We sell grounds-care machines from a catalogue to councils, colleges and small contractors. They have banks and verges where nobody should ride or push a mower, so we need a radio-controlled tracked carrier with a mower deck slung under it.

1. We expect to sell 100 a year.
2. Direct cost is to stay under €9,500 each, with at most €25,000 of tooling in all.
3. It must fit a trailer bay 1,550 mm long and 1,450 mm wide, and pass under rails 800 mm high.
4. Ready to run, without a tool, it should weigh 350 kg.
5. It carries 150 kg at the rear. Our tools bolt on by two groups of four M12 bolts, each 80 mm across by 50 mm up. The groups' centres are 500 mm apart and 340 mm above the ground.
6. It works on slopes of 25 degrees with that load, and holds there when stopped. On the level it does at least 3.5 km/h.
7. Average ground pressure, loaded, is at most 20 kPa.
8. It cuts at least 850 mm wide, at any height from 50 to 100 mm, set from the transmitter.
9. The deck rises by itself over bumps, forwards and in reverse. Raised for travel, it clears the ground by 80 mm.
10. A 51.2 V battery gives 1.3 hours at an average draw of 3.5 kW, and recharges overnight from 230 V.
11. Radio range is at least 100 m. A button on the machine and one on the transmitter each stop tracks and blades. It restarts only after a reset at the machine.
12. It works in rain and dust, and survives a stone caught in a track. The top cover comes off without tools.
13. If it goes dead, one person can free both tracks by hand for towing.

# The design

**What the slope asks of the tracks**

I start with weight, because everything else hangs on it. My tally by groups comes to about 398 kg, not 350, so I size for that. With 150 kg on the back it is 548 kg, or 5.38 kN. On 25 degrees the slope takes 2.27 kN, and rolling resistance at a tenth of the load takes 0.49 kN. That is 1.38 kN a track.

Ground pressure sets the tracks. A belt 150 mm wide on a 1,040 mm wheelbase gives 5.38 kN / (2 × 1.04 × 0.15 m²) = 17 kPa. The tracks stand 1,150 mm apart, so the ratio of length to gauge is 0.9, which keeps skid turns cheap.

A twelve-tooth sprocket at 60 mm pitch has a radius of 114.6 mm, so the slope needs 158 Nm a side. A 2.2 kW motor gives 7 Nm; through a 30:1 planetary reducer at 90% that is 189 Nm, with 594 Nm at peak. A turn on the slope adds about 0.6 kN a track (0.5 × 5.38 × 1.04 / (4 × 1.15)), which brings it to 228 Nm for a short time. At 100 rpm the machine does 4.3 km/h.

**Keeping the drives out of the dirt**

I could drive the low rear idler, but a 140 mm reducer flange on an axis 130 mm up leaves only 60 mm of ground clearance. So the sprocket sits high, at 354 mm, and the motors lie across the frame above the ground. The price is a wrap of about 82 degrees, under three teeth. Each drive reaches 318 mm inward from its side plate's outer face, so both fit on one line with 200 mm between them.

The sprocket can't simply sit on the reducer. At peak the drive adds 594 / 0.1146 = 5.2 kN to one run of the track. With up to 2.5 kN of standing tension in each run, the sprocket is pulled with about 8 kN, 157 mm outside the side plate, which is 1.26 kNm of tilt. A turned aluminium housing with two 32008 taper roller bearings takes it. With 84 mm between bearing centres, the outer one sees 8 × 133.5 / 84 = 12.7 kN, against a static rating of over 60 kN. The reducer then gives only torque, through a keyed shaft. At peak the inner key's flank bears 594 / 0.016 / (3 × 35) = 354 MPa, so shaft, hub and keys are 42CrMo4, which yields at 550 MPa or more; the reducer, with its keyed bore, is rated for 620 Nm at peak.

A spring-applied 12 Nm brake on each motor holds 360 Nm at the sprocket, against 130 Nm on the slope. Its hand release comes up through the motor cover, in a rubber boot that keeps the rain off the brake. Through the rear wall a 122 mm lever would stand out only 7 mm, and a tool that spans both pads would cover it.

**Track frames**

The wheels run in pairs, with the belt's guide horns between them and a 50 × 100 mm box beam above the horns. Each machine has 28 wheels, so 2,800 a year justify two small casting dies. They are A356 with vulcanised tyres. The axles stand still in welded blocks. I leave out suspension: it would add weight and cost to a machine at walking pace, and the ride is hard for it.

The front idler slides 50 mm to tension the track. Its M16 screw pushes against a spring fitted at 5 kN, which yields another 12 mm, to 7.9 kN, when a stone gets in. Beyond that the spring's seats meet and the stop is solid.

**A frame from flat plate**

The tooling limit rules out pressed or cast frames. Two 6 mm side plates, a 4 mm top plate and folded 3 mm trays, all laser-cut S355, need no dies of their own. Half the weight, 2.7 kN, acts 163 mm outside the frame's inner faces and bends it by 440 Nm. In a threefold shock the 40 × 60 × 4 cross tube alone would see 1,314,000 / 10,300 = 128 MPa, and the rear tray shares that load. Once its track and sprocket are off, each track frame comes off with seven M12 bolts.

**Two blades that never meet**

One central blade would put its motor under the battery, and the deck has to rise there. Two motors at 234 mm each side of centre rise beside the battery well instead, with nearly 8 mm to spare.

Side by side, two 480 mm blades would leave an uncut strip or need timing. I stagger them by 150 mm. Their centres are then 491 mm apart, so the circles clear by 11 mm yet overlap by 12 mm in width. The cut is 948 mm, and the tips run at 75 m/s.

If a blade hits something hard, two M4 screws shear, at 2 × 8.78 mm² × 420 MPa × 30 mm = 221 Nm. The blade then slips under a disc spring.

**A deck that floats**

Chains would let the deck swing on a slope. Four equal 245 mm links keep it level, a torque tube across each pair stops roll, and a tie rod makes both tubes turn alike. The links work between about 10 and 29 degrees below level, which puts the cutting edges 116 to 42 mm above the ground.

The 69 kg deck puts 163 Nm on the links. At the actuator's 107 mm arm that is 1.5 kN, a little more with the links' own weight, against 4.8 kN rated. The actuator holds a slotted lever, so the ground can lift the deck without it. In reverse the deck rises while the skids' 10 degrees and the friction angle together stay under 61 degrees; at a friction of 0.5 they make 37.

**Power, stops and cover**

A 51.2 V, 100 Ah battery holds 5.12 kWh. Using 90% of it at 3.5 kW gives 1.3 hours. It sits low in a well of the frame. The four motors draw about 175 A at their rating, and the battery gives 300 A steady.

The stop button and the radio's stop output feed a two-channel safety relay. By wire it cuts both controllers' enable inputs and the lift at once, and drops the main contactor 1.5 s later. Only the reset button closes it again.

Motor leads leave the tub through split grommets and glands, and the deck's leads have slack for its travel. Nothing is wired to the hood. That is rotationally moulded HDPE: the aerial works under it, and its mould costs far less than an injection tool.

**Putting it together**

The welded frame takes the lift first, then the track frames, then the deck from below. Each gearmotor is lowered through a bay in the top plate, and its bearing housing goes on from outside. The reducer has four screws of its own, so it stays in place when the housing comes off. Battery and electrics follow, then the motor covers, the tracks and the hood. The brakes' levers screw in through the covers, and come out before them.

**Check against the brief**

1. 100 a year: cutting and folding, with moulds only for wheels, tyres, hood and vent cap, suit it.
2. Cost: not costed. Flat-plate weldments, bought drives and the moulded hood serve it. Quotes have to show the €9,500, and the €25,000 for all the moulds, before release.
3. Size: met, at 1,370 × 1,300 × 721 mm.
4. Mass: missed, by about 48 kg. Frame and track frames make 128 kg of the total. Saving it all there would take over a third of their steel, so the buyer has to answer before release: can your trailers and ramps take 400 kg, or is a lighter, dearer frame, which the model doesn't have, worth paying for?
5. Rear load: the bolt pattern is met. The 150 kg are counted in the drive and ground loads; the rear wall's strength, above all with a tool that reaches far back, is to be tested. How far back does your tools' weight lie? Wall and tipping must be worked out from that first.
6. Slope: drive torque and brakes met. Grip and tipping are to be tested. Speed met, 4.3 km/h.
7. Ground pressure: met, 17 kPa average; the rear wheels carry more with a tool on.
8. Cut: met, 948 mm wide and 42 to 116 mm high. The tracks still flatten grass outside the cut, and the 12 mm overlap may leave a thin line in turns. If a mowing trial shows one, the blades need more length and stagger.
9. Clearance met, about 100 mm. Riding over bumps is to be tested.
10. Run time isn't shown: it takes 3.5 × 1.3 = 4.55 kWh, and the 90% I assume gives 4.61 with a new battery, with little in hand. A discharge at 3.5 kW has to prove it, or the battery must grow. Charging at 15 A takes about 7 hours: met.
11. The receiver is rated for 150 m; range under the hood and the blades' stopping time are to be tested. The receiver is bought as a set with a hand transmitter that has a stop button and a control for the deck's height. Both buttons cut tracks and blades through the safety relay: met. Reset met.
12. Two hand latches free the hood: met. Rain, dust and stones are to be tested.
13. Towing: met, with or without a tool. The release levers stand 504 - 433 = 71 mm out of the motor covers, and 1,083 - 960 = 123 mm ahead of the pads that a tool bolts to. Each is 650 - 143 = 507 mm in from its track's outside, an arm's reach from beside the machine, and it latches, so one person can open one and walk round to the other. The manual must have the tracks chocked first, since on a slope it can roll either way as the brakes open. It must also have both levers shut before the machine works again: nothing senses a brake left open, and that track wouldn't hold on a slope. That stays open: each lever needs a switch that keeps the drives dead until it is shut, and the model has none yet.

One more worry is vibration. I estimate the deck's nearest natural frequencies at 42 and 57 Hz, either side of the blades' 50 Hz, and that needs a test early. If the deck shakes, its bars have to be resized.

design.py (build123d, millimetres) builds the pieces and their assembly, and ends with product, the parts list, where each made piece names the folder of its shop programs. Its other words: bodies: what moves as one, the first standing still; joins: how the copies of a body hold; joints: a tree, each at 0 in the pose drawn; stops: copies that meet at the end of a range; loops: pins that close a linkage; couples: gears, screws, belts and cables; followers: pushed along until they touch; rolls: how it runs on the floor; springs: their two ends; cables: drawn only; order: each copy with the way it comes from, and how far; show: about six seconds of the product at work; along: threaded on before the wire is fixed; carries: the load of its use; yearly: how many are made in a year; spec: the ratings, loads, sizes and flows of such a product; drives: what moves each axis; tools: tool points with their payload. Part 1 of 4:

FILE: design.py
"""Radio-controlled tracked carrier with an underslung mower deck. The low end (-x) is the front, -y is its left side."""
from functools import cache
from math import acos, atan2, cos, degrees, dist, hypot, pi, radians, sin, tan

from build123d import *


SIDES = (-1, 1)  # left, right
SKIN, SHEET, PLATE, HEAVY = 3, 4, 6, 8  # steel thicknesses
BEND = 2  # inside radius of a bend, in thicknesses
CLEAR = {3: 3.4, 4: 4.5, 5: 5.5, 6: 6.6, 8: 9, 10: 11, 12: 13.5, 16: 17}
PITCH = {3: 0.5, 4: 0.7, 5: 0.8, 6: 1, 8: 1.25, 10: 1.5, 12: 1.75, 16: 2}
WELD_NUT = {5: (8, 5, 15.5, 2), 6: (10, 7, 18.5, 2.25), 8: (13, 10, 22.5, 2.75), 12: (19, 15, 30.5, 3.25)}  # ISO 21670: across flats, height, flange and its thickness

# Track: rubber, 150 x 60 x 50 links, with steel cores, a row of windows and twin guide horns
TRACK_Y, TRACK_W, TRACK_PITCH, TRACK_LINKS = 575, 150, 60, 50
CORD_IN, CORD_OUT, TREAD = 8, 5, 7  # rubber inside and outside the cords, height of the ribs
TRACK_T = CORD_IN + CORD_OUT + TREAD
WINDOW_L, WINDOW_W = 40, 26
HORN_H, HORN_IN, HORN_OUT = 22, 14, 31

# Wheels; lengths along an axle count from the track's middle plane
IDLER_D, ROAD_D, TYRE_T, DRAFT = 220, 140, 6, 2
RIM_T, WEB_T, HUB_WALL, RIB_T, RIB_H, CAST_R, IDLER_RIBS, ROAD_RIBS = 4, 6, 5.5, 4, 16, 3, 8, 6
WHEELBASE, ROAD_XS = 1040, (215, 405, 555, 705, 855)
IDLER_Z, ROAD_Z = TRACK_T + IDLER_D / 2, TRACK_T + ROAD_D / 2
STATIONS = [(0, IDLER_Z), (WHEELBASE, IDLER_Z), *[(x, ROAD_Z) for x in ROAD_XS]]
RIM_IN, RIM_OUT, WEB_OUT, HUB_IN, HUB_OUT = 33, 69, 61, 27, 73.5
CROWN_AT = WEB_OUT - WEB_T / 2
BALL_BORE, BALL_D, BALL_W = 25, 52, 15  # bearing 6205
BALL_AT = (RIM_IN, RIM_OUT - BALL_W)
AXLE_D, SEAL_LAND, AXLE_HALF, AXLE_GROOVE, CLIP_T, GROOVE_W = 32, 30, 72.5, 23.9, 1.2, 1.3  # DIN 471 groove
PRESS, G5, M5 = 0.06, -0.01, 0.02  # how much larger a pressed shaft is, and the seat of a standing and of a turning inner ring
BLOCK, BLOCK_L, COLLAR_D, COLLAR_L = 45, 44, 36, 3

# Track beam and tensioner
BEAM_W, BEAM_H, BEAM_X0 = 50, 100, 75
BEAM_X1 = WHEELBASE - BLOCK / 2 - PLATE
BEAM_Z = ROAD_Z + BLOCK / 2 + BEAM_H / 2
BEAM_TOP = BEAM_Z + BEAM_H / 2
SLIDER_W, SLIDER_H, SLIDER_X0, SLIDER_X1 = 40, 90, BLOCK / 2 + PLATE, 330
TENSION_OUT, TENSION_IN = 15, 35
PEG_X, PEG_D, PEG_HEAD = 225, 24, 30
SCREW_Z, SCREW_HOLE, ANCHOR_X, ANCHOR_T, ANCHOR_R = BEAM_TOP + 32, 17.5, 442, 20, 26
SPRING_D, SPRING_WIRE, SPRING_L, SPRING_FREE, SPRING_COILS = 60, 12, 140, 161, 8  # 5 kN fitted, which is more than the track's grip can put on the idler
RECOIL, SEAT_T = 12, 5  # then the seats meet, at 7.9 kN and 8 short of solid

# Frame
FRAME_Y, FRAME_TOP, FRAME_LOW, FRAME_REAR = 412, 405, 262, 1075  # FRAME_Y: inside the side plates
FRAME_OUT, FRAME_UNDER = FRAME_Y + PLATE, FRAME_TOP - SHEET
NOSE_X, NOSE_LOW, NOSE_HIGH, NOSE_END = -150, 300, 372, -25
EYES, EYE_D, EYE_R = ((-172, 340), (755, 480)), 26, 28
CROSS_X, CROSS_W, CROSS_H = 505, 40, 60
WELL_X, WELL_L, WELL_W, WELL_FLOOR = 255, 430, 310, 320
TRAY_X, TRAY_LOW = 872, 272
TRAY_WINDOW, TRAY_WINDOWS, TRAY_PITCH, TRAY_NOTCH = (135, 50), 5, 160, (30, 12)
TOOL_Y, TOOL_Z, TOOL_PITCH = 250, 340, (80, 50)  # two groups of four M12
LAMP_Y, LAMP_Z, LAMP_H, LAMP_L, WORK_LAMP_L, LAMP_NECK = 288, 340, 36, 188, 78, 18
LAMPS = ((-LAMP_Y, LAMP_L), (LAMP_Y, LAMP_L), (0, WORK_LAMP_L))
LAMP_SCREWS = [y + s * (length / 2 - 8) for y, length in LAMPS for s in SIDES]

# Outrigger between frame and track beam
MOUNT_OUT, MOUNT_REAR = FRAME_OUT + HEAVY, TRAY_X + SKIN  # the mount plate ends over the tray's front wall
GUSSET_XS = [(ROAD_XS[k] + ROAD_XS[k + 1]) / 2 for k in (1, 3)]  # midway between two road wheels
THROUGH_BOLTS = ((305, 290), (365, 378))
INNER_BOLTS = ((GUSSET_XS[0] - 30, 288), (CROSS_X + 30, 288), (720, 378), (MOUNT_REAR - 22, 335), (720, 285))
SLOPE, SLOPE_FOOT, SLOPE_TOP, FACET = 57, 562, 399, 32
SLOPE_XS = (472, 900, 790, 455)  # foot front and rear, top rear and front

# Drive; lengths along it count outward from the side plate's outer face
DRIVE_X, DRIVE_Z, TEETH, SPROCKET_T = 960, 354, 12, 20
PITCH_R = TEETH * TRACK_PITCH / (2 * pi)
SPROCKET_AT = TRACK_Y - FRAME_OUT - SPROCKET_T / 2
SEAT_D, SEAT_PCD, HUB_D, HUB_T, HUB_BORE, HUB_NOSE = 60, 100, 125, 14, 38, 52
HUB_END = SPROCKET_AT + SPROCKET_T - 1
FLANGE_D, FLANGE_T, FLANGE_PCD, PILOT_D, PILOT_END, BARREL_D = 140, 14, 120, 80, 6, 88
HOUSING_L = SPROCKET_AT - HUB_T - 2
TAPER_BORE, TAPER_D, TAPER_W, TAPER_AT = 40, 68, 19, (14, 98)  # bearing 32008 X
HUB_START = TAPER_AT[1] + TAPER_W
SHAFT_D, SHAFT_START, KEY_ATS = 32, -56, (-30, 140.5)
KEY_W, KEY_H, KEY_L, KEY_DEEP, KEY_HUB, KEY_SEAT_W = 10, 8, 45, 5, 3.3, 9.97  # DIN 6885, seat P9
REDUCER_END, MOTOR_END, BRAKE_END, ENCODER_END = -118, -262, -302, -318
MOTOR_PCD, BRAKE_PCD, ENCODER_PCD, RATIO = 130, 90, 68, 30
DRIVE_PLUGS = ((78, -215), (62, -294), (40, -310))  # motor, brake, encoder: how far ahead of the axis and where along it
RELEASE_AT, RELEASE_YOKE, RELEASE_L, BOOT_HOLE = -275, 64, 150, 50  # the brake's hand release, which comes up through the motor cover
BAY_HALF, BAY_Y, COVER_TOP, COVER_T = 80, 58, 433, 2
BAY_R = 40  # the web between the bays carries the frame's twist
COVER_SCREWS = [(x, y) for x in (-BAY_HALF - 15, BAY_HALF + 15) for y in (-120, 120)]
COVER_Y = (BAY_Y + FRAME_Y - 2) / 2

# Deck lift
PIVOT_XS, PIVOT_Z = (-15, 590), 360
LINK_L, LINK_T, LINK_RS, LINK_DROP, LEVER_L, LEVER_DROP = 245, 12, (30, 24), 14, 110, 66  # drops in degrees
FLOAT = 27  # degrees of slot in the levers: more than the links have between their stops
PIN_D, PIN_COLLAR, PIN_L, BUSH_D, BUSH_L, END_PLAY = 20, 16, 37, 26, 15, 1  # ISO 2795 bush
STOPS = ((160, 5, 1), (80, 30, -1))  # a pin over and a pin under each rear link: how far along it, the link's drop there, and the side
LINK_STOPS = [tuple(Vector(PIVOT_XS[1], PIVOT_Z) + Vector(along, side * (LINK_RS[0] + (LINK_RS[1] - LINK_RS[0]) * along / LINK_L + PIN_D / 2)).rotate(Axis.Z, -drop))[:2] for along, drop, side in STOPS]
LINK_Y = FRAME_Y - PIN_COLLAR - END_PLAY - BUSH_L / 2
TUBE_D, TUBE_WALL, TUBE_HALF = 42.4, 3.2, LINK_Y - LINK_T / 2
DECK_PIN_XS = [x + LINK_L * cos(radians(LINK_DROP)) for x in PIVOT_XS]
DECK_PIN_Z = PIVOT_Z - LINK_L * sin(radians(LINK_DROP))
CRANK_L, CRANK_DROP, TIE_Y, TIE_W, TIE_END = 75, 87, -325, 25, 18  # the tie rod makes both rock shafts turn alike
TIE_L = PIVOT_XS[1] - PIVOT_XS[0]
TIE_EYES = [(x + CRANK_L * cos(radians(CRANK_DROP)), PIVOT_Z - CRANK_L * sin(radians(CRANK_DROP))) for x in PIVOT_XS]
RAM_Y, RAM_FOOT, RAM_IN, RAM_OUT, CLEVIS_D, FORK_GAP = 305, (290, 325), 7, 28, 12, 26
RAM_EYE = (PIVOT_XS[0] + LEVER_L * cos(radians(LEVER_DROP)), PIVOT_Z - LEVER_L * sin(radians(LEVER_DROP)))
RAM_L, RAM_RISE = dist(RAM_FOOT, RAM_EYE), degrees(atan2(RAM_FOOT[1] - RAM_EYE[1], RAM_FOOT[0] - RAM_EYE[0]))
RAM_PLUG = (33, -45, 38)
EYE_BOLT_D, EYE_BOLT_T, EYE_BOLT_L, THIN_NUT = 25, 14, 180, 6  # DIN 444 and ISO 4035, M12
WALL_AT, WALL_W, WALL_H, WALL_HOLE = 26, 64, 70, 12.5  # the plate that the eye bolt slides in, from the actuator's foot
CUSHION_D, CUSHION_WIRE, CUSHION_L, CUSHION_FREE, CUSHION_COILS = 56, 10, 118, 132, 7  # 2.1 kN fitted, against 1.7 kN from the deck's weight
CUSHION_GIVE, CUSHION_AT = 22, WALL_AT + HEAVY + SEAT_T  # then the seats meet, at 5.4 kN

# Deck
DECK_X0, DECK_X1, DECK_Y, DECK_TOP, SKIRT_H, LIP_D = -140, 835, 488, 182, 92, 16
RIB_Y = LINK_Y - BUSH_L / 2 - END_PLAY - PIN_COLLAR  # outer face
SPINDLES, BLADE_L, BLADE_W, BLADE_T = ((310, -234), (460, 234)), 480, 60, 5
DECK_MID, STAGGER = (SPINDLES[0][0] + SPINDLES[1][0]) / 2, degrees(atan2(SPINDLES[1][0] - SPINDLES[0][0], SPINDLES[1][1] - SPINDLES[0][1]))
BEVEL, BEVEL_L, WING, WING_BEND, BAFFLE_GAP, BAFFLE_H = 30, 110, 25, 3, 12, SKIRT_H - SKIN
FRONT_RAMP, REAR_RAMP, FLAT_XS = 20, 10, (40, 600)  # the ground lifts the deck by these slopes, and its skirts are level between them
SKID_YS, FRONT_SKID_L, REAR_SKID_L, HEEL = [104 * k - 364 for k in range(8)], 190, 200, 14
RUNNER_W, RUNNER_TIPS, DECK_FLANGE = 25, (100, 160), 22
BAR_AT, BAR_H, RIB_WAIST = 93, 45, 30
MOWER_D, MOWER_PCD, MOWER_PILOT, MOWER_SHAFT, MOWER_PLUG = 180, 158, 80, 25, (85, 0, 55)
CARRIER_AT, CARRIER_L, SHAFT_SHORT, MOWER_KEY = -40, 45, 5, 8
SHEAR_D, SHEAR_PCD = 4, 60  # two screws of A2-70 shear at 220 Nm, under half of what the motor's shaft and key bear
DISC_D, DISC_BORE, DISC_T, DISC_H = 50, 25.4, 2, 2.4  # DIN 2093 B 50, 3.4 high when free: 4.6 kN, under which the blade then slips at 28 Nm

# Tub and hood
HOOD_Z, HOOD_TOP, HOOD_WALL, HOOD_ROUND, HOOD_LEAN = 470, 698, 5, 32, 6
HOOD_FRONT, HOOD_REAR, HOOD_Y, HOOD_HIP, HOOD_SPLAY = -32, 859, 288, 140, 18
HOOD_FACETS = (  # a point, and the bearing and rise of the face's normal in degrees
    ((HOOD_FRONT, 0, HOOD_Z), 180, -HOOD_LEAN), ((HOOD_REAR, 0, HOOD_Z), 0, -HOOD_LEAN),
    ((HOOD_HIP, HOOD_Y, HOOD_Z), 90, -HOOD_LEAN), ((HOOD_HIP, HOOD_Y, HOOD_Z), 90 + HOOD_SPLAY, -HOOD_LEAN),
    ((-42, 0, 562), 180, 28), ((11, 0, 662), 180, 60), ((HOOD_HIP, 302, 602), 90, 40), ((HOOD_HIP, 302, 602), 116, 35),
    ((873, 0, 602), 0, 10), ((0, 0, HOOD_TOP), 0, 90))
TUB_INSET, TUB_SEAM, MOUTH_INSET = 24, 400, 52
GASKET_T, GASKET_GAP = 10, 7  # the latches draw the hood down onto its pins' collars
RIM_TOP = HOOD_Z - GASKET_GAP
TUB_H = RIM_TOP - SHEET - FRAME_TOP
TUB_FRONT, TUB_REAR, TUB_Y, TUB_MID = HOOD_FRONT + TUB_INSET, HOOD_REAR - TUB_INSET, HOOD_Y - TUB_INSET, FRAME_TOP + TUB_H / 2
HOOD_PINS, HOOD_PIN_D, HOOD_PIN_HOLE = [(x, s * (HOOD_Y - 36)) for x in (260, 760) for s in SIDES], 10, 14  # the play lets the hood grow in the sun
VENT_X, VENT_L, VENT_W, VENT_H, VENT_GAP, VENT_T = 392, 515, 320, 17, 3, 3
VENT_SCREWS = [(VENT_X + a * 205, s * 115) for a in SIDES for s in SIDES]
VENT_SLOTS, VENT_SLOT = [VENT_X + 40 * k for k in range(-4, 5)], (220, 12)
CURB_L, CURB_W, CURB_H, CURB_SLOPE = 388, 272, 9, 40  # the slots stand on it, above the rain that runs over the hood
LATCH_Z, LATCH_PIN, KEEPER_Z, LATCH_SCREW_Y, CRADLE = 428, 26, 503, 19, (18, 12)

# Electrics: the middle of each unit's foot
BATTERY_L, BATTERY_W, BATTERY_H = 420, 300, 200
PAD_L, PAD_W, PAD_T, PAD_GAP, PAD_R = 280, 60, 10, 7, 5
BATTERY_TOP = WELL_FLOOR + PAD_GAP + BATTERY_H
CLAMP_X, CLAMP_L, CLAMP_WALL, CLAMP_FOOT, CLAMP_TOP = 260, 340, 176, 208, BATTERY_TOP + PAD_GAP + SKIN
CLAMP_SCREWS = [(CLAMP_X + a * 130, s * 196) for a in SIDES for s in SIDES]
FOOT_T = 4
UNITS = {
    "Traction controller": ((670, 0, FRAME_TOP), [(a * 55, s * 92) for a in SIDES for s in SIDES]),
    "Blade controller": ((643, -180, FRAME_TOP), [(a * 77, s * 42) for a in SIDES for s in SIDES]),
    "Contactor": ((765, 130, FRAME_TOP), [(-38, 0), (38, 0)]),
    "Fuse": ((540, 155, FRAME_TOP), [(0, -63), (0, 63)]),
    "Blade fuse": ((538, -125, FRAME_TOP), [(0, -56), (0, 56)]),
    "Auxiliary fuse": ((655, 135, FRAME_TOP), [(-33, 0), (33, 0)]),
    "Converter": ((560, 10, FRAME_TOP), [(0, -58), (0, 58)]),
    "Charge fuse": ((150, -152, CLAMP_TOP), [(-33, 0), (33, 0)]),
    "Charger": ((158, 0, CLAMP_TOP), [(a * 46, s * 108) for a in SIDES for s in SIDES]),
    "Safety relay": ((350, 70, CLAMP_TOP), [(-68, 0), (68, 0)]),
    "Receiver": ((350, 130, CLAMP_TOP), [(-53, 0), (53, 0)]),
    "Control box": ((345, -60, CLAMP_TOP), [(a * 68, s * 88) for a in SIDES for s in SIDES]),
}
PLUGS = {  # the tip of each stud or plug about the unit's foot, its diameter and the way it faces
    "Battery": {"plus": ((230, 115, 189), 20, "+x"), "minus": ((230, 0, 189), 20, "+x"), "can": ((220, -135, 189), 14, "+x"), "charge": ((-190, -110, 210), 18, "+z")},
    "Traction controller": {"plus": ((-10, 65, 62), 20, "+z"), "plus on": ((-50, -62, 62), 16, "+z"), "minus": ((-50, 0, 62), 20, "+z"), "minus on": ((-10, -62, 62), 16, "+z"),
                            "can": ((-50, 55, 60), 14, "+z"), "can on": ((15, -25, 60), 14, "+z"), "enable": ((-10, 20, 60), 12, "+z"), **{("motor", s): ((50, s * 50, 62), 26, "+z") for s in SIDES},
                            **{(job, s): ((80, s * y, 38), 12, "+x") for s in SIDES for job, y in (("brake", 45), ("encoder", 15))}},
    "Blade controller": {"plus": ((-25, 30, 62), 16, "+z"), "minus": ((8, 30, 62), 16, "+z"), "can": ((-32, -28, 60), 14, "+z"), "can on": ((-54, -28, 60), 14, "+z"), "enable": ((-10, -28, 60), 12, "+z"),
                         ("motor", -1): ((20, -28, 62), 24, "+z"), ("motor", 1): ((40, 20, 62), 24, "+z")},
    "Contactor": {"in": ((0, 23, 73), 20, "+z"), "out": ((0, -23, 73), 20, "+z"), "coil": ((19, 0, 67), 12, "+z")},
    "Fuse": {"in": ((0, -40, 52), 20, "+z"), "out": ((0, 40, 52), 20, "+z")},
    "Blade fuse": {"in": ((0, 35, 45), 16, "+z"), "out": ((0, -35, 45), 16, "+z")},
    **{name: {"in": ((12, 0, 34), 8, "+z"), "out": ((-12, 0, 34), 8, "+z")} for name in ("Auxiliary fuse", "Charge fuse")},
    "Converter": {"plus": ((0, 35, 40), 9, "+z"), "minus": ((0, 12, 40), 9, "+z"), "out": ((0, -38, 40), 12, "+z")},
    "Charger": {"in": ((20, 110, 35), 16, "+y"), "out": ((30, -80, 70), 16, "+z"), "inhibit": ((30, 70, 70), 11, "+z")},
    "Safety relay": {job: ((16 * k - 48, 0, 62), 11, "+z") for k, job in enumerate(("charger", "radio", "button", "coil", "blades", "traction", "board"))},
    "Receiver": {"can": ((30, -12, 43), 12, "+z"), "stop": ((-10, -12, 43), 12, "+z")},
}
WAYS = {"+x": (1, 0, 0), "-x": (-1, 0, 0), "+y": (0, 1, 0), "+z": (0, 0, 1)}
BOX_L, BOX_W, BOX_H, BOX_BOSS, SOCKET_Z, SOCKET_YS = 120, 200, 50, 10, 32, [22 * k for k in range(-3, 4)]
SOCKET_IN, SOCKET_OUT = 6, 14
LID_SCREWS = [(a * (BOX_L / 2 - 7), s * (BOX_W / 2 - 7)) for a in SIDES for s in SIDES]
BOARD_L, BOARD_W, BOARD_T, SOCKET_X = 80, 168, 1.6, 28
BOARD_SCREWS, BOARD_HOLE = [(x, s * y) for x, y in ((-35, 79), (12, 79), (35.5, 33)) for s in SIDES] + [(-35, 0)], 3.2
POST_X, POST_W, POST_H, POST_DEEP, STOP_X, STOP_HOLE, RESET_Z = 1062, 76, 268, 54, 1031, 22.5, 560
ISOLATOR_X, ISOLATOR_BODY, ISOLATOR_FLATS, ISOLATOR_STUDS, ISOLATOR_NECK = 660, (68, 46, 55), 22, 36, 14
INLET_X, SOUNDER_Y, PANEL_HOLE = 180, 72, 24.5
SMALL_GROMMETS = {"lamps": (70, -200), "actuator": (240, 228), "stop": (803, 0), "post": (STOP_X - 6, 0), **{(job, s): (777, s * y) for s in SIDES for job, y in (("brake", 45), ("encoder", 15))}}
LARGE_GROMMETS, DECK_GLANDS = {("motor", s): (792, s * (FRAME_OUT + DRIVE_PLUGS[0][1])) for s in SIDES}, [(758, -163), (772, -102)]
SMALL_HOLE, LARGE_HOLE, GLAND_THREAD, EARTH_AT = 20, 32, 12, (125, 222)  # grommets and glands are split, and the leads' plugs pass through these holes
SMALL_CLIP, LARGE_CLIP = (6, 7), (16, 20)  # the lead, and the height of its middle
WALL_CLIPS, DECK_CLIPS = [(220, -1), (360, -1), (340, 1)], [(600, SPINDLES[0][1], 0), (690, 90, 90)]  # x and side; x, y and bearing

BASE = (Align.CENTER, Align.CENTER, Align.MIN)


# ---------------------------------------------------------------- sketch and feature helpers
def polar(r, angle, about=(0, 0)):
    return about[0] + r * cos(radians(angle)), about[1] + r * sin(radians(angle))


def circle_of(pcd, count, start=0):
    return [polar(pcd / 2, start + 360 * k / count) for k in range(count)]


def bearings_round(corners):
    """The bearing of the outward normal on each straight of a line laid anticlockwise round circles (x, y, r)."""
    return [degrees(atan2(b[1] - a[1], b[0] - a[0]) - acos((a[2] - b[2]) / dist(a[:2], b[:2]))) for a, b in zip(corners, corners[1:] + corners[:1])]


def line_round(corners):
    """A closed line laid anticlockwise round circles (x, y, r): r left off is a sharp corner, r under 0 a hollow one."""
    corners = [(*c, 0)[:3] for c in corners]
    normals, edges = bearings_round(corners), []
    for k, (x, y, r) in enumerate(corners):
        ahead, before, after = corners[(k + 1) % len(corners)], normals[k - 1], normals[k]
        if r:
            turn = (after - before) % 360 if r > 0 else -((before - after) % 360)
            edges.append(Edge.make_three_point_arc(*(polar(r, before + turn * f, (x, y)) for f in (0, 0.5, 1))))
        edges.append(Edge.make_line(polar(r, after, (x, y)), polar(ahead[2], after, ahead[:2])))
    return Wire(edges)


def outline(*corners):
    return Face(line_round(list(corners)))


def profile(points):
    """Half the section of a round piece, from (radius, z) points."""
    return Face(Wire.make_polygon([(r, 0, z) for r, z in points]))


def tube_profile(bore, d, z0, z1):
    return profile([(bore / 2, z0), (d / 2, z0), (d / 2, z1), (bore / 2, z1)])


def strip(points, t):
    """The section of a bent sheet: one face follows the points, the metal lies to their left."""
    line = [Vector(p) for p in points]
    ways = [(b - a).normalized() for a, b in zip(line, line[1:])]
    lefts = [Vector(-w.Y, w.X) for w in ways]
    near, far = [], []
    for p, a, b, m, n in zip(line[1:], ways, ways[1:], lefts, lefts[1:]):
        r = (BEND + 1) * t if a.cross(b).Z > 0 else -BEND * t
        centre = p + (m + n) * (r / (1 + m.dot(n)))
        near.append((centre.X, centre.Y, r))
        far.append((centre.X, centre.Y, t - r))
    ends = [tuple(p)[:2] for p in (line[0], line[-1], line[-1] + lefts[-1] * t, line[0] + lefts[0] * t)]
    return outline(ends[0], *near, ends[1], ends[2], *far[::-1], ends[3])


def fold(sheet, a, b, angle, t, bend=BEND):
    """Adds a bend along the edge a to b of a sheet that lies on that plane, with its metal to the left. Gives the plane of the flange: x from b to a, y away from the bend."""
    start, end, up = sheet.from_local_coords(a), sheet.from_local_coords(b), sheet.z_dir
    axis = Axis(end + up * ((bend + 1) * t if angle > 0 else -bend * t), (start - end) * (1 if angle > 0 else -1))
    revolve(Face(Wire.make_polygon([start, end, end + up * t, start + up * t])), axis, abs(angle))
    root, across, normal = (Vector(Vertex(end + v).rotate(axis, abs(angle))) for v in (Vector(), start - end, up))
    return Plane(root, across - root, normal - root)


def plan(inset):
    """The right half of the hood's plan at its foot, drawn in by inset, from the front to the rear."""
    hip = (HOOD_HIP + inset * tan(radians(HOOD_SPLAY / 2)), HOOD_Y - inset)
    front = HOOD_FRONT + inset
    return [(front, hip[1] - (hip[0] - front) * tan(radians(HOOD_SPLAY))), hip, (HOOD_REAR - inset, hip[1])]


def plan_face(inset, radius):
    with BuildSketch() as sketch:
        Polygon(*[(x, -y) for x, y in plan(inset)], *plan(inset)[::-1], align=None)
        fillet(sketch.vertices(), radius)
    return sketch.sketch


def box_section(w, h, wall):
    with BuildSketch(Plane.YZ) as sketch:
        RectangleRounded(w, h, 2 * wall)
        RectangleRounded(w - 2 * wall, h - 2 * wall, wall, mode=Mode.SUBTRACT)
    return sketch.sketch


def holes(places, d, depth=None):
    with Locations(*places):
        Hole(d / 2, depth)


def stud(tip, d, way, length=22):
    """Adds a stud or plug that ends at tip."""
    with Locations(Plane(tip, z_dir=-Vector(WAYS[way]))):
        Cylinder(d / 2, length, align=BASE)


def ring(bore, d, length, start=0):
    with BuildPart() as part:
        revolve(tube_profile(bore, d, start, start + length), Axis.Z)
    return part.part


# ---------------------------------------------------------------- frame
REDUCER_SCREWS, HOUSING_SCREWS = circle_of(FLANGE_PCD, 4, 45), circle_of(FLANGE_PCD, 4, 15) + circle_of(FLANGE_PCD, 4, 75)


@cache
def make_side_plate():
    with BuildPart() as part:
        with BuildSketch():
            add(outline((*EYES[0], EYE_R), (-95, 302, 20), (10, 222, -60), (130, FRAME_LOW + 40, 40), (FRAME_REAR - 16, FRAME_LOW + 20, 20),
                        (FRAME_REAR - 16, FRAME_TOP - 16, 20), (DRIVE_X, DRIVE_Z, 82), (880, 520, -80), (*EYES[1], EYE_R), (695, 450, 26),
                        (650, FRAME_TOP + 20, -16), (-20, FRAME_TOP - 46, 50), (-140, 358, 20)))
        extrude(amount=PLATE)
        holes(EYES, EYE_D)
        holes([*[(x, PIVOT_Z) for x in PIVOT_XS], *LINK_STOPS], CLEAR[10])
        holes(THROUGH_BOLTS + INNER_BOLTS, CLEAR[12])
        with Locations((DRIVE_X, DRIVE_Z)):
            Hole(PILOT_D / 2 + 0.15)
            holes(REDUCER_SCREWS + HOUSING_SCREWS, CLEAR[8])
    return part.part


def unit_screws(z):
    return [(x + a, y + b) for (x, y, level), screws in UNITS.values() if level == z for a, b in screws]


TOP_NUTS = {5: unit_screws(FRAME_TOP), 6: [(DRIVE_X + x, s * COVER_Y + y) for s in SIDES for x, y in COVER_SCREWS], 8: CLAMP_SCREWS}
TOOL_HOLES = [(s * TOOL_Y + a * TOOL_PITCH[0] / 2, TOOL_Z + b * TOOL_PITCH[1] / 2) for s in SIDES for a in SIDES for b in SIDES]


@cache
def make_top_plate():
    """Floor of the tub; its nose is folded down and back as the cross-beam."""
    section = strip([(FRAME_REAR, FRAME_TOP), (NOSE_END, FRAME_TOP), (NOSE_X, NOSE_HIGH), (NOSE_X, NOSE_LOW), (NOSE_X + 36, NOSE_LOW)], SHEET)
    with BuildPart() as part:
        extrude(Plane.XZ * section, FRAME_Y, both=True)
        with BuildSketch(Plane.XY.offset(FRAME_TOP)):
            with Locations((WELL_X, 0)):
                RectangleRounded(WELL_L, WELL_W, 6)
            with Locations(*[(DRIVE_X, s * FRAME_Y) for s in SIDES]):
                RectangleRounded(2 * BAY_HALF, 2 * (FRAME_Y - BAY_Y), BAY_R)
        extrude(amount=-SHEET, mode=Mode.SUBTRACT)
        with Locations(Plane.XY.offset(FRAME_TOP)):
            for d, places in TOP_NUTS.items():
                holes(places, CLEAR[d])
            holes([EARTH_AT], CLEAR[6])
            holes(DECK_GLANDS, LARGE_HOLE + 0.4)
            holes(SMALL_GROMMETS.values(), SMALL_HOLE)
            holes(LARGE_GROMMETS.values(), LARGE_HOLE)
        with Locations(Plane.YZ.offset(NOSE_X)):
            holes([(y, LAMP_Z) for y, _ in LAMPS], LAMP_NECK + 1, 2 * SHEET)
            holes([(y, LAMP_Z) for y in LAMP_SCREWS], 4, 2 * SHEET)
    return part.part


CROSS_VENT = dict(at=(FRAME_Y - 40, 0, -CROSS_H / 2), d=6)


@cache
def make_cross_tube():
    with BuildPart() as part:
        extrude(box_section(CROSS_W, CROSS_H, SHEET), FRAME_Y, both=True)
        holes([CROSS_VENT["at"]], CROSS_VENT["d"], 2 * SHEET)
    return part.part


@cache
def make_frame_knee():
    """Backs the side plate between the outrigger's lower bolts."""
    top, low = FRAME_UNDER - CROSS_H, FRAME_LOW + 8
    with BuildPart() as part:
        extrude(outline((FRAME_Y - 12, low), (FRAME_Y, low), (FRAME_Y, top), (FRAME_Y - 80, top), (FRAME_Y - 80, top - 10)), PLATE)
    return part.part


@cache
def make_battery_well():
    x, y, r = WELL_L / 2 - BEND * SKIN, WELL_W / 2 - BEND * SKIN, 4
    floor, height = Plane.XY.offset(-SKIN), FRAME_UNDER - WELL_FLOOR - BEND * SKIN
    corners = [(-x, -y), (x, -y), (x, y), (-x, y)]
    with BuildPart() as part:
        with BuildSketch(floor):
            Rectangle(2 * x, 2 * y)
            with Locations(*corners):
                Circle(r, mode=Mode.SUBTRACT)  # corner reliefs, which also drain it
        extrude(amount=SKIN)
        for a, b in zip(corners, corners[1:] + corners[:1]):
            relief, width = (Vector(b) - Vector(a)).normalized() * r, dist(a, b) - 2 * r
            with BuildSketch(fold(floor, Vector(a) + relief, Vector(b) - relief, 90, SKIN)):
                Polygon((0, 0), (width, 0), (width + 9, 9), (width + 9, height), (-9, height), (-9, 9), align=None)
            extrude(amount=SKIN)
    return part.part


@cache
def make_rear_tray():
    """With the top plate it is the frame's rear cross member."""
    section = strip([(TRAY_X, FRAME_UNDER), (TRAY_X, TRAY_LOW), (FRAME_REAR, TRAY_LOW), (FRAME_REAR, FRAME_UNDER)], SKIN)
    with BuildPart() as part:
        extrude(Plane.XZ * section, FRAME_Y, both=True)
        holes([(DRIVE_X, y, TRAY_LOW) for y in (-300, 0, 300)], 20, 2 * SKIN)  # drains
        with Locations(Plane.YZ.offset(FRAME_REAR)):
            holes(TOOL_HOLES, CLEAR[12], 2 * SKIN)
        with BuildSketch(Plane.YZ.offset(TRAY_X)):
            with Locations((0, DRIVE_Z)), GridLocations(TRAY_PITCH, 0, TRAY_WINDOWS, 1):
                SlotOverall(*TRAY_WINDOW)  # for cables and air
            with Locations(*[(y, FRAME_UNDER) for x, y in TOP_NUTS[6] if x < DRIVE_X]):
                SlotOverall(*TRAY_NOTCH)  # room for the covers' weld nuts
        extrude(amount=SKIN, mode=Mode.SUBTRACT)
    return part.part


@cache
def make_tool_pad():
    with BuildPart() as part:
        with BuildSketch():
            RectangleRounded(TOOL_PITCH[0] + 40, TOOL_PITCH[1] + 40, 10)
        extrude(amount=HEAVY)
        with GridLocations(*TOOL_PITCH, 2, 2):
            Hole(CLEAR[12] / 2)
    return part.part


@cache
def make_actuator_bracket():
    """Carries the cushion plate from the top plate and the cross tube, about the actuator's foot."""
    top, rear = FRAME_UNDER - RAM_FOOT[1], CROSS_X - CROSS_W / 2 - RAM_FOOT[0]
    nose = [tuple(Vector(along, side * (WALL_H / 2 + 2)).rotate(Axis.Z, RAM_RISE))[:2] for along, side in ((WALL_AT - 6, 1), (WALL_AT - 6, -1), (WALL_AT + HEAVY + 8, -1))]
    with BuildPart() as part:
        extrude(outline(*nose, (100, 16), (rear, 24), (rear, top), (-20, top)), PLATE)
    return part.part


@cache
def make_cushion_plate():
    with BuildPart() as part:
        Box(WALL_H, WALL_W, HEAVY, align=BASE)
        Hole(WALL_HOLE / 2)
    return part.part


@cache
def make_stop_post():
    """A channel, open to the front, that holds the stop button level with the hood's top; drawn on its web."""
    half, top, r, web = POST_W / 2 - BEND * SKIN, POST_H - (BEND + 1) * SKIN, 4, Plane.XY.offset(-SKIN)
    leg, head = top - r, 2 * (half - r)
    side = [(0, 0), (leg, 0), (leg + 9, 9), (leg + 9, POST_DEEP), (0, POST_DEEP)]
    with BuildPart() as part:
        with BuildSketch(web):
            Rectangle(2 * half, top, align=(Align.CENTER, Align.MIN))
            with Locations((-half, top), (half, top)):
                Circle(r, mode=Mode.SUBTRACT)
        extrude(amount=SKIN)
        extrude(fold(web, (-half, leg), (-half, 0), 90, SKIN) * outline(*side), SKIN)
        extrude(fold(web, (half, 0), (half, leg), 90, SKIN) * outline(*[(leg - u, v) for u, v in side[::-1]]), SKIN)
        extrude(fold(web, (half - r, top), (r - half, top), 90, SKIN) * outline((0, 0), (head, 0), (head + 9, 9), (head + 9, POST_DEEP), (-9, POST_DEEP), (-9, 9)), SKIN)
        holes([(0, RESET_Z - FRAME_TOP)], STOP_HOLE, 2 * SKIN)
        holes([Plane.XZ.shift_origin((0, 0, POST_X - STOP_X)).offset(-POST_H)], STOP_HOLE, 2 * SKIN)
    return part.part


@cache
def make_tub_nose():
    corner, hip, _ = plan(TUB_INSET)
    half = [(TUB_SEAM, TUB_Y), hip, corner]
    with BuildPart() as part:
        extrude(strip(half + [(x, -y) for x, y in half[::-1]], SKIN), TUB_H)
        with Locations(Plane.YZ.offset(TUB_FRONT)):
            holes([(s * LATCH_SCREW_Y, LATCH_Z - FRAME_TOP) for s in SIDES], CLEAR[5], 2 * SKIN)
        with Locations(Plane.XZ.offset(-TUB_Y)):
            holes([(INLET_X, TUB_H / 2)], PANEL_HOLE, 2 * SKIN)
    return part.part


@cache
def make_tub_tail():
    with BuildPart() as part:
        extrude(strip([(TUB_SEAM, -TUB_Y), (TUB_REAR, -TUB_Y), (TUB_REAR, TUB_Y), (TUB_SEAM, TUB_Y)], SKIN), TUB_H)
        with BuildSketch(Plane.XZ.offset(-TUB_Y)), Locations((ISOLATOR_X, TUB_H / 2)):  # the flats keep the isolator from turning
            Circle(PANEL_HOLE / 2)
            Rectangle(ISOLATOR_FLATS + 0.4, 2 * PANEL_HOLE, mode=Mode.INTERSECT)
        extrude(amount=SKIN, mode=Mode.SUBTRACT)
        with Locations(Plane.YZ.offset(TUB_REAR)):
            holes([(s * LATCH_SCREW_Y, LATCH_Z - FRAME_TOP) for s in SIDES], CLEAR[5], 2 * SKIN)
            holes([(SOUNDER_Y, TUB_H / 2)], PANEL_HOLE, 2 * SKIN)
        with BuildSketch(Plane.YZ.offset(TUB_REAR)):  # cooling air comes in here
            with Locations(*[(s * 190, TUB_H / 2) for s in SIDES]), GridLocations(12, 0, 7, 1):
                SlotOverall(36, 5, rotation=90)
        extrude(amount=-SKIN, mode=Mode.SUBTRACT)
    return part.part


@cache
def make_tub_rim():
    with BuildPart() as part:
        extrude(plan_face(6, 28), SHEET)
        extrude(plan_face(47, 8), SHEET, mode=Mode.SUBTRACT)
        holes(HOOD_PINS, CLEAR[6])
    return part.part


@cache
def make_motor_cover():
    height, top, half = COVER_TOP - FRAME_TOP, 56, (FRAME_Y - BAY_Y - 2) / 2
    half_line = [(BAY_HALF + 25, COVER_T), (BAY_HALF + 2, COVER_T), (top, height)]
    roof, drop = Plane.XY.offset(height - COVER_T), height - (BEND + 1) * COVER_T
    with BuildPart() as part:
        extrude(Plane.XZ * strip(half_line + [(-x, z) for x, z in half_line[::-1]], COVER_T), half, both=True)
        with BuildSketch(roof):
            with Locations((0, -half - 2)):
                Rectangle(2 * top - 16, 4)
        extrude(amount=COVER_T)
        with BuildSketch(fold(roof, (8 - top, -half - 4), (top - 8, -half - 4), -90, COVER_T)):  # the inboard end
            Polygon((0, 0), (2 * top - 16, 0), (2 * top - 3, 3), (top + BAY_HALF - 8, drop), (top - BAY_HALF - 8, drop), (-13, 3), align=None)
        extrude(amount=COVER_T)
        holes(COVER_SCREWS, CLEAR[6])
        holes([(0, FRAME_OUT + RELEASE_AT - COVER_Y, height)], BOOT_HOLE, 2 * COVER_T)  # for the brake's lever
    return part.part


# ---------------------------------------------------------------- track frames
SLOT_X, SLOT_L, SLOT_W = PEG_X + (TENSION_IN - TENSION_OUT) / 2, TENSION_IN + TENSION_OUT + PEG_HEAD, PEG_HEAD + 0.6


@cache
def make_track_beam():
    with BuildPart() as part:
        extrude(Pos(BEAM_X0) * box_section(BEAM_W, BEAM_H, SHEET), BEAM_X1 - BEAM_X0)
        with BuildSketch(Plane.XY.offset(BEAM_H / 2)):
            with Locations((SLOT_X, 0)):
                SlotOverall(SLOT_L, SLOT_W)  # its ends stop the peg
        extrude(amount=-2 * SHEET, mode=Mode.SUBTRACT)
    return part.part


@cache
def make_slider():
    with BuildPart() as part:
        extrude(Pos(SLIDER_X0) * box_section(SLIDER_W, SLIDER_H, SKIN), SLIDER_X1 - SLIDER_X0)
        holes([(PEG_X, 0)], PEG_D)
    return part.part


@cache
def make_beam_cap():
    with BuildPart() as part:
        with BuildSketch():
            with Locations((0, -5)):
                RectangleRounded(BEAM_W, BEAM_H + 10, 4)
        extrude(amount=PLATE)
    return part.part


@cache
def make_axle_block():
    with BuildPart() as part:
        Box(BLOCK, BLOCK, BLOCK_L)
        Hole(AXLE_D / 2)
        chamfer(part.edges().filter_by(GeomType.CIRCLE), 0.5)
    return part.part


@cache
def make_anchor():
    with BuildPart() as part:
        foot = BEAM_TOP - SCREW_Z
        extrude(outline((0, 0, ANCHOR_R), (-17, foot), (17, foot)), ANCHOR_T)
        Hole(SCREW_HOLE / 2)
    return part.part


@cache
def make_mount_plate():
    with BuildPart() as part:
        extrude(outline((285, FRAME_LOW + 14, 10), (MOUNT_REAR - 10, FRAME_LOW + 14, 10), (MOUNT_REAR - 10, FRAME_TOP - 10, 10), (355, FRAME_TOP - 10, 10)), HEAVY)
        holes(THROUGH_BOLTS + INNER_BOLTS, CLEAR[12])
        holes([(PIVOT_XS[1], PIVOT_Z), *LINK_STOPS], 30)  # room for the heads of the pins' bolts
        holes([(x, 325) for x in (425, 690)], 50)  # lightening
    return part.part


def under_slope(z):
    """How far out the inner face of the outrigger's skin lies at height z."""
    return SLOPE_FOOT - SKIN * sin(radians(SLOPE)) - (z - BEAM_TOP) / tan(radians(SLOPE))


@cache
def make_gusset():
    """Its toe reaches down to the beam's lower corner, where the beam's floor backs the wall."""
    beam, top, toe = TRACK_Y - BEAM_W / 2, SLOPE_TOP - SKIN, BEAM_TOP - BEAM_H + 2 * SHEET
    with BuildPart() as part:
        extrude(outline((MOUNT_OUT, FRAME_LOW + 10), (DECK_Y + 7, 226), (beam - 15, toe), (beam, toe), (beam, BEAM_TOP + 8), (under_slope(BEAM_TOP + 8), BEAM_TOP + 8),
                        (under_slope(top - 10), top - 10), (under_slope(top) - 8, top), (MOUNT_OUT, top)), PLATE)
    return part.part


def on_mount_plate(plane, z):
    """Where a sheet on that plane meets the mount plate at height z, in the plane's own x and y."""
    origin = plane.origin + plane.z_dir * (SKIN if plane.z_dir.Y < 0 else 0)
    x = origin.X - (plane.z_dir.Y * (MOUNT_OUT - origin.Y) + plane.z_dir.Z * (z - origin.Z)) / plane.z_dir.X
    return tuple(plane.to_local_coords(Vector(x, MOUNT_OUT, z)))[:2]


@cache
def make_right_outrigger():
    """The sloping skin from the frame down to the track beam, with a top flange and a front facet."""
    slope, turn = radians(SLOPE), (BEND + 1) * SKIN
    foot = BEAM_TOP + SKIN * cos(slope)
    sheet = Plane((0, SLOPE_FOOT, foot), (1, 0, 0), (0, -sin(slope), -cos(slope)))
    length = (SLOPE_TOP - foot - turn * (1 - cos(slope))) / sin(slope)
    front, rear, top_rear, top_front = SLOPE_XS
    low, high = Vector(front, 0), Vector(top_front, length)
    with BuildPart() as part:
        extrude(sheet * outline((front, 0), (rear, 0), (top_rear + 30, 90), (top_rear, length), (top_front, length)), SKIN)
        flange = fold(sheet, (top_rear, length), (top_front + 4, length), SLOPE, SKIN)
        with BuildSketch(flange):
            Rectangle(top_rear - top_front - 4, flange.origin.Y - MOUNT_OUT, align=Align.MIN)
        extrude(amount=SKIN)
        inset = (high - low).normalized() * 5
        facet = fold(sheet, high - inset, low + inset, FACET, SKIN)
        extrude(facet * outline((0, 0), ((high - low).length - 10, 0), on_mount_plate(facet, SLOPE_TOP - 10), on_mount_plate(facet, FRAME_LOW + 20)), SKIN)
    return part.part


@cache
def make_left_outrigger():
    with BuildPart() as part:
        add(make_right_outrigger())
        mirror(about=Plane.XZ, mode=Mode.REPLACE)
    return part.part


JOURNAL_D, PRESSED_D, COLLAR_AT = BALL_BORE + G5, AXLE_D + PRESS, BLOCK_L / 2
AXLE_END = [(BALL_BORE / 2 - 1, AXLE_HALF), (JOURNAL_D / 2, AXLE_HALF - 1), (JOURNAL_D / 2, RIM_IN), (SEAL_LAND / 2 - 0.5, RIM_IN), (SEAL_LAND / 2, RIM_IN - 1)]
AXLE_OUTER = [*AXLE_END, (SEAL_LAND / 2, COLLAR_AT + COLLAR_L), (COLLAR_D / 2, COLLAR_AT + COLLAR_L), (COLLAR_D / 2, COLLAR_AT)]
AXLE_INNER = [*[(r, -z) for r, z in AXLE_END], (SEAL_LAND / 2, -COLLAR_AT - 1), (AXLE_D / 2 - 0.5, -COLLAR_AT - 1), (PRESSED_D / 2, 0.5 - COLLAR_AT), (PRESSED_D / 2, COLLAR_AT)]
AXLE_GROOVES = ((RIM_OUT, RIM_OUT + GROOVE_W), (-RIM_OUT - GROOVE_W, -RIM_OUT))


@cache
def make_axle():
    """It is pressed into its block as far as the collar; the wheels' inner rings, which stand still, slide on."""
    with BuildPart() as part:
        revolve(profile([(0, AXLE_HALF), *AXLE_OUTER, *AXLE_INNER[::-1], (0, -AXLE_HALF)]), Axis.Z)
        for groove in AXLE_GROOVES:
            revolve(tube_profile(AXLE_GROOVE, AXLE_D, *groove), Axis.Z, mode=Mode.SUBTRACT)
    return part.part


RUN = 0.06  # how much smaller a pin is than its reamed hole
PEG_FOOT, PEG_NECK, PEG_TOP = BEAM_Z - SLIDER_H / 2 - SCREW_Z, BEAM_Z + SLIDER_H / 2 - SCREW_Z, 16
PEG_LINE = [(PEG_D / 2 - 1, PEG_FOOT), ((PEG_D - RUN) / 2, PEG_FOOT + 1), ((PEG_D - RUN) / 2, PEG_NECK), (PEG_HEAD / 2, PEG_NECK), (PEG_HEAD / 2, PEG_TOP - 2), (PEG_HEAD / 2 - 2, PEG_TOP)]


@cache
def make_tension_peg():
    """It drops into the slider as far as its head, and turns into line with the screw, which keeps it in."""
    with BuildPart() as part:
        revolve(profile([(0, PEG_FOOT), *PEG_LINE, (0, PEG_TOP)]), Axis.Z)
        holes([Plane.YZ], 16)
    return part.part


def seat_line(d, wire, nose_d, nose_l):
    """A flange, a spigot in the spring's end, and a nose that meets the other seat's at the end of the stroke."""
    spigot, end = d / 2 - wire - 0.5, SEAT_T + nose_l
    return [(d / 2, 0), (d / 2, SEAT_T), (spigot, SEAT_T), (spigot, SEAT_T + wire), (nose_d / 2, SEAT_T + wire + spigot - nose_d / 2), (nose_d / 2, end - 0.5), (nose_d / 2 - 0.5, end)]


SEAT_LINE, CUSHION_SEAT_LINE = seat_line(SPRING_D, SPRING_WIRE, 25, (SPRING_L - RECOIL) / 2), seat_line(CUSHION_D, CUSHION_WIRE, 20, (CUSHION_L - CUSHION_GIVE) / 2)


def spring_seat(line, bore):
    with BuildPart() as part:
        revolve(profile([(0, 0), *line, (0, line[-1][1])]), Axis.Z)
        Hole(bore / 2)
    return part.part


@cache
def make_spring_seat():
    return spring_seat(SEAT_LINE, SCREW_HOLE)


@cache
def make_recoil_spring():
    return ring(SPRING_D - 2 * SPRING_WIRE, SPRING_D, SPRING_L)


# ---------------------------------------------------------------- wheels and track
def rim_radius(d, z):
    """The rim is crowned over the web: that is its draft, and it keys the tyre."""
    return d / 2 - TYRE_T - abs(CROWN_AT - z) * tan(radians(DRAFT))


def rim_line(d):
    return [(rim_radius(d, z), z) for z in (RIM_IN, CROWN_AT, RIM_OUT)]


BALL_SEAT, STOP_D, STOP_AT = BALL_D - 0.04, BALL_D - 4, (BALL_AT[0] + BALL_W, BALL_AT[1])  # a seat P7, and the shoulder between the bearings
CAP_GROOVE_D, CAP_GROOVE = BALL_D + 1, (RIM_OUT + 0.5, RIM_OUT + 2.5)
WHEEL_BORE = [(BALL_D / 2 + 0.5, HUB_OUT), (BALL_SEAT / 2, HUB_OUT - 1), (BALL_SEAT / 2, STOP_AT[1]), (STOP_D / 2, STOP_AT[1]), (STOP_D / 2, STOP_AT[0]), (BALL_SEAT / 2, STOP_AT[0]),
              (BALL_SEAT / 2, HUB_IN + 1), (BALL_D / 2 + 0.5, HUB_IN)]


WHEEL_HUB = BALL_D / 2 + HUB_WALL


def wheel(d, ribs):
    lean, web_in = tan(radians(DRAFT)), WEB_OUT - WEB_T
    inner, outer = [rim_radius(d, z) - RIM_T for z in (RIM_IN, RIM_OUT)]
    with BuildPart() as part:
        revolve(profile([(WHEEL_HUB, HUB_IN), (WHEEL_HUB + (web_in - HUB_IN) * lean, web_in), (inner - (web_in - RIM_IN) * lean, web_in), (inner, RIM_IN), *rim_line(d),
                         (outer, RIM_OUT), (outer - 1, WEB_OUT), (WHEEL_HUB + 1, WEB_OUT), (WHEEL_HUB, HUB_OUT), *WHEEL_BORE]), Axis.Z)
        fillet([e for e in part.edges().filter_by(GeomType.CIRCLE) if abs(abs(e.arc_center.Z - CROWN_AT) - WEB_T / 2) < 0.1], CAST_R)
        revolve(tube_profile(STOP_D, CAP_GROOVE_D, *CAP_GROOVE), Axis.Z, mode=Mode.SUBTRACT)
        with BuildSketch(Plane.XY.offset(web_in + 1)):
            with PolarLocations((WHEEL_HUB + inner) / 2, ribs):
                Rectangle(inner - WHEEL_HUB + 3, RIB_T)
        extrude(amount=-RIB_H - 1, taper=DRAFT)
        fillet([e for e in part.edges(Select.NEW) if e.center().Z > web_in - RIB_H + 1], CAST_R / 2)
    return part.part


def tyre(d):
    """It is vulcanised onto the rim."""
    with BuildPart() as part:
        revolve(profile([(d / 2, RIM_IN), (d / 2, RIM_OUT), *rim_line(d)[::-1]]), Axis.Z)
        fillet(part.edges().filter_by(GeomType.CIRCLE).sort_by(SortBy.RADIUS)[-2:], 2.5)
    return part.part


@cache
def make_idler():
    return wheel(IDLER_D, IDLER_RIBS)


@cache
def make_road_wheel():
    return wheel(ROAD_D, ROAD_RIBS)


@cache
def make_idler_tyre():
    return tyre(IDLER_D)


@cache
def make_road_tyre():
    return tyre(ROAD_D)


SLEEVE_BORE, SLEEVE_D, SLEEVE_L, SLEEVE_RIB_D, SLEEVE_RIB = 25.5, 32, STOP_AT[1] - STOP_AT[0], STOP_D - 1, (2, 4)


@cache
def make_wheel_spacer():
    """Stands between the inner rings; its rib keeps it in the middle of the hub until the axle is through."""
    with BuildPart() as part:
        revolve(tube_profile(SLEEVE_BORE, SLEEVE_D, 0, SLEEVE_L), Axis.Z)
        revolve(tube_profile(SLEEVE_BORE, SLEEVE_RIB_D, *SLEEVE_RIB), Axis.Z)
    return part.part


@cache
def make_wheel_cap():
    r, barb, top, (low, high) = BALL_SEAT / 2 - 0.02, CAP_GROOVE_D / 2 - 0.05, TRACK_W / 2, CAP_GROOVE
    with BuildPart() as part:
        revolve(profile([(0, top), (r + 1, top), (r + 2.5, HUB_OUT), (r, HUB_OUT), (r, high - 0.1), (barb, high - 0.1), (barb, high - 0.5), (r - 0.3, low), (r - 1.5, low), (r - 1.5, HUB_OUT), (0, HUB_OUT)]), Axis.Z)
    return part.part


def shaft_seal(bore, d, width):
    with BuildPart() as part:
        revolve(profile([(bore / 2, width), (bore / 2, width - 1.5), (bore / 2 + 3, 1.5), (bore / 2 + 3, 0), (d / 2, 0), (d / 2, width), (d / 2 - 2, width), (d / 2 - 2, 2), (bore / 2 + 4.5, 2), (bore / 2 + 2, width)]), Axis.Z)
    return part.part


def track_circles(out):
    """Front idler, rear idler and sprocket, as the face that lies so far outside the cords runs round them."""
    idler = IDLER_D / 2 + CORD_IN + out
    return [(0, IDLER_Z, idler), (WHEELBASE, IDLER_Z, idler), (DRIVE_X, DRIVE_Z, PITCH_R + out)]


TOOTH_AT = 60  # bearing of the tooth that stands in a window in the middle of the wrap


def along_track(count, shift=0):
    """Evenly spaced places on the cords, counted from that window; y points into the loop."""
    cords = line_round(track_circles(0))
    start = cords.param_at_point(polar(PITCH_R, TOOTH_AT, (DRIVE_X, DRIVE_Z)))
    spots = [(start + (k + shift) / count) % 1 for k in range(count)]
    return [Location(cords.position_at(u), degrees(atan2(cords.tangent_at(u).Y, cords.tangent_at(u).X))) for u in spots]

@cache
def make_track():
    tip = -CORD_OUT - TREAD
    with BuildPart() as part:
        with BuildSketch(Plane.XY.offset(-TRACK_W / 2)):
            add(outline(*track_circles(CORD_OUT)))
            add(outline(*track_circles(-CORD_IN)), mode=Mode.SUBTRACT)
            with Locations(*along_track(2 * TRACK_LINKS)):
                Polygon((-10, 2 - CORD_OUT), (-7, tip), (7, tip), (10, 2 - CORD_OUT), align=None)
        extrude(amount=TRACK_W)
        with BuildSketch(Plane.XY.offset(HORN_IN), Plane.XY.offset(-HORN_OUT)):
            with Locations(*along_track(TRACK_LINKS, 0.5)):
                Polygon((-14, CORD_IN - 2), (14, CORD_IN - 2), (6, CORD_IN + HORN_H), (-6, CORD_IN + HORN_H), align=None)
        extrude(amount=HORN_OUT - HORN_IN)
        with BuildSketch(Plane.XY.offset(-WINDOW_W / 2)):
            with Locations(*along_track(TRACK_LINKS)):
                Rectangle(WINDOW_L, -2 * tip + 4)
        extrude(amount=WINDOW_W, mode=Mode.SUBTRACT)
    return part.part


# ---------------------------------------------------------------- drive
@cache
def make_sprocket():
    root = PITCH_R - CORD_IN
    with BuildPart() as part:
        with BuildSketch():
            Circle(root)
            with PolarLocations(0, TEETH):
                add(outline((root - 6, -17), (PITCH_R + 4, 0, 7), (root - 6, 17)))
            with BuildSketch(mode=Mode.PRIVATE) as windows:
                Circle(root - 14)
                Circle(HUB_D / 2 + 2, mode=Mode.SUBTRACT)
                with PolarLocations(root / 2, 6):
                    Rectangle(root, 20, mode=Mode.SUBTRACT)
                fillet(windows.vertices(), 8)
            add(windows.sketch, mode=Mode.SUBTRACT)
        extrude(amount=SPROCKET_T)
        Hole(SEAT_D / 2)
        holes(circle_of(SEAT_PCD, 6), CLEAR[10])
    return part.part


CUP_SEAT, CUP_SHOULDER, CUP_STOPS = TAPER_D - PRESS, TAPER_D - 6, (TAPER_AT[0] + TAPER_W, TAPER_AT[1])
HOUSING_OUTSIDE = [(FLANGE_D / 2 - 0.5, 0), (FLANGE_D / 2, 0.5), (FLANGE_D / 2, FLANGE_T - 1), (FLANGE_D / 2 - 1, FLANGE_T),
                   (BARREL_D / 2 + 4, FLANGE_T), (BARREL_D / 2, FLANGE_T + 4), (BARREL_D / 2, HOUSING_L - 1), (BARREL_D / 2 - 1, HOUSING_L)]
HOUSING_INSIDE = [(PILOT_D / 2 + 0.5, 0), (PILOT_D / 2, 0.5), (PILOT_D / 2, PILOT_END + 1), (TAPER_D / 2 + 1, PILOT_END + 1), (CUP_SEAT / 2, PILOT_END + 2), (CUP_SEAT / 2, CUP_STOPS[0]),
                  (CUP_SHOULDER / 2, CUP_STOPS[0]), (CUP_SHOULDER / 2, CUP_STOPS[1]), (CUP_SEAT / 2, CUP_STOPS[1]), (CUP_SEAT / 2, HOUSING_L - 1), (TAPER_D / 2 + 0.6, HOUSING_L)]
O_RING_AT, O_RING_CORD, O_RING_GROOVE_D, O_RING_GROOVE = 3, 1.5, PILOT_D + 2.3, (2, 4)  # it seals on the reducer's pilot
HEAD_ROOM = 13.5  # round the heads of the reducer's own screws, which clock the housing


@cache
def make_bearing_housing():
    with BuildPart() as part:
        revolve(profile(HOUSING_OUTSIDE + HOUSING_INSIDE[::-1]), Axis.Z)
        revolve(tube_profile(TAPER_D, O_RING_GROOVE_D, *O_RING_GROOVE), Axis.Z, mode=Mode.SUBTRACT)
        holes(HOUSING_SCREWS, CLEAR[8])
        holes(REDUCER_SCREWS, HEAD_ROOM)
    return part.part


SLIP, SHAFT_END, SHAFT_TAP = 0.04, HUB_END - 1, 30
SHAFT_LINE = [(SHAFT_D / 2 - 1, SHAFT_START), ((SHAFT_D - SLIP) / 2, SHAFT_START + 1), ((SHAFT_D - SLIP) / 2, 4), (24, 4), (24, TAPER_AT[0]), ((TAPER_BORE + M5) / 2, TAPER_AT[0]), ((TAPER_BORE + M5) / 2, HUB_START - 2),
              ((HUB_BORE - SLIP) / 2, HUB_START - 1), ((HUB_BORE - SLIP) / 2, SHAFT_END - 1), (HUB_BORE / 2 - 1, SHAFT_END)]
KEY_SEATS = ((SHAFT_D / 2 - KEY_DEEP, KEY_ATS[0]), (HUB_BORE / 2 - KEY_DEEP, KEY_ATS[1]))


@cache
def make_drive_shaft():
    with BuildPart() as part:
        revolve(profile([(0, SHAFT_START), *SHAFT_LINE, (0, SHAFT_END)]), Axis.Z)
        holes([(0, 0, SHAFT_END)], 12, SHAFT_TAP)
        for floor, z in KEY_SEATS:
            with BuildSketch(Plane.YZ.offset(floor)):
                with Locations((0, z)):
                    SlotOverall(KEY_L, KEY_SEAT_W, rotation=90)
            extrude(amount=KEY_H, mode=Mode.SUBTRACT)
    return part.part


SHIM_D, SHIM_T = 50, 1  # DIN 988; the pack is 1.0 to 1.8 thick, as the bearings measure
SPACER_D, SPACER_WALL, SPACER_L = 48.3, 4, CUP_STOPS[1] - CUP_STOPS[0] - SHIM_T


@cache
def make_bearing_spacer():
    """Takes the end bolt's pull between the cones. The end play is measured at assembly, and the shims beside it are chosen to leave 0.02 to 0.07."""
    return ring(SPACER_D - 2 * SPACER_WALL, SPACER_D, SPACER_L)


def keyway(bore, width, z0, z1):
    """Cuts a DIN 6885 keyway on the +x side of a bore."""
    with Locations((0, 0, z0)):
        Box(bore / 2 + KEY_HUB, width, z1 - z0, align=(Align.MIN, Align.CENTER, Align.MIN), mode=Mode.SUBTRACT)


HUB_LINE = [(HUB_NOSE / 2 - 1, HUB_START), (HUB_NOSE / 2, HUB_START + 2), (HUB_NOSE / 2, SPROCKET_AT - HUB_T), (HUB_D / 2, SPROCKET_AT - HUB_T), (HUB_D / 2, SPROCKET_AT),
            ((SEAT_D - SLIP) / 2, SPROCKET_AT), ((SEAT_D - SLIP) / 2, HUB_END - 1), (SEAT_D / 2 - 1, HUB_END)]
HUB_INSIDE = [(HUB_BORE / 2 + 0.5, HUB_START), (HUB_BORE / 2, HUB_START + 0.5), (HUB_BORE / 2, HUB_END)]


@cache
def make_sprocket_hub():
    with BuildPart() as part:
        revolve(profile(HUB_LINE + HUB_INSIDE[::-1]), Axis.Z)
        keyway(HUB_BORE, KEY_W, HUB_START, HUB_END)
        holes([(*p, SPROCKET_AT) for p in circle_of(SEAT_PCD, 6)], 10)
    return part.part


@cache
def make_end_washer():
    with BuildPart() as part:
        Cylinder(27, PLATE, align=BASE)
        Hole(CLEAR[12] / 2)
    return part.part


def key(width, height, length):
    with BuildPart() as part:
        with BuildSketch(Plane.YZ):
            SlotOverall(length, width, rotation=90)
        extrude(amount=height)
    return part.part


@cache
def make_taper_cone():
    """Inner ring with its rollers; the wide end is at z = 0."""
    with BuildPart() as part:
        revolve(profile([(TAPER_BORE / 2, 0), (26.5, 0), (26.5, 3), (31.9, 4.5), (28.4, TAPER_W - 1), (25, TAPER_W - 1), (24, TAPER_W), (TAPER_BORE / 2, TAPER_W)]), Axis.Z)
    return part.part


@cache
def make_taper_cup():
    with BuildPart() as part:
        revolve(profile([(31.95, 4.5), (TAPER_D / 2, 4.5), (TAPER_D / 2, TAPER_W), (28.2, TAPER_W)]), Axis.Z)
    return part.part


REDUCER_FLANGE, SUN_AT = -PLATE - 18, -72
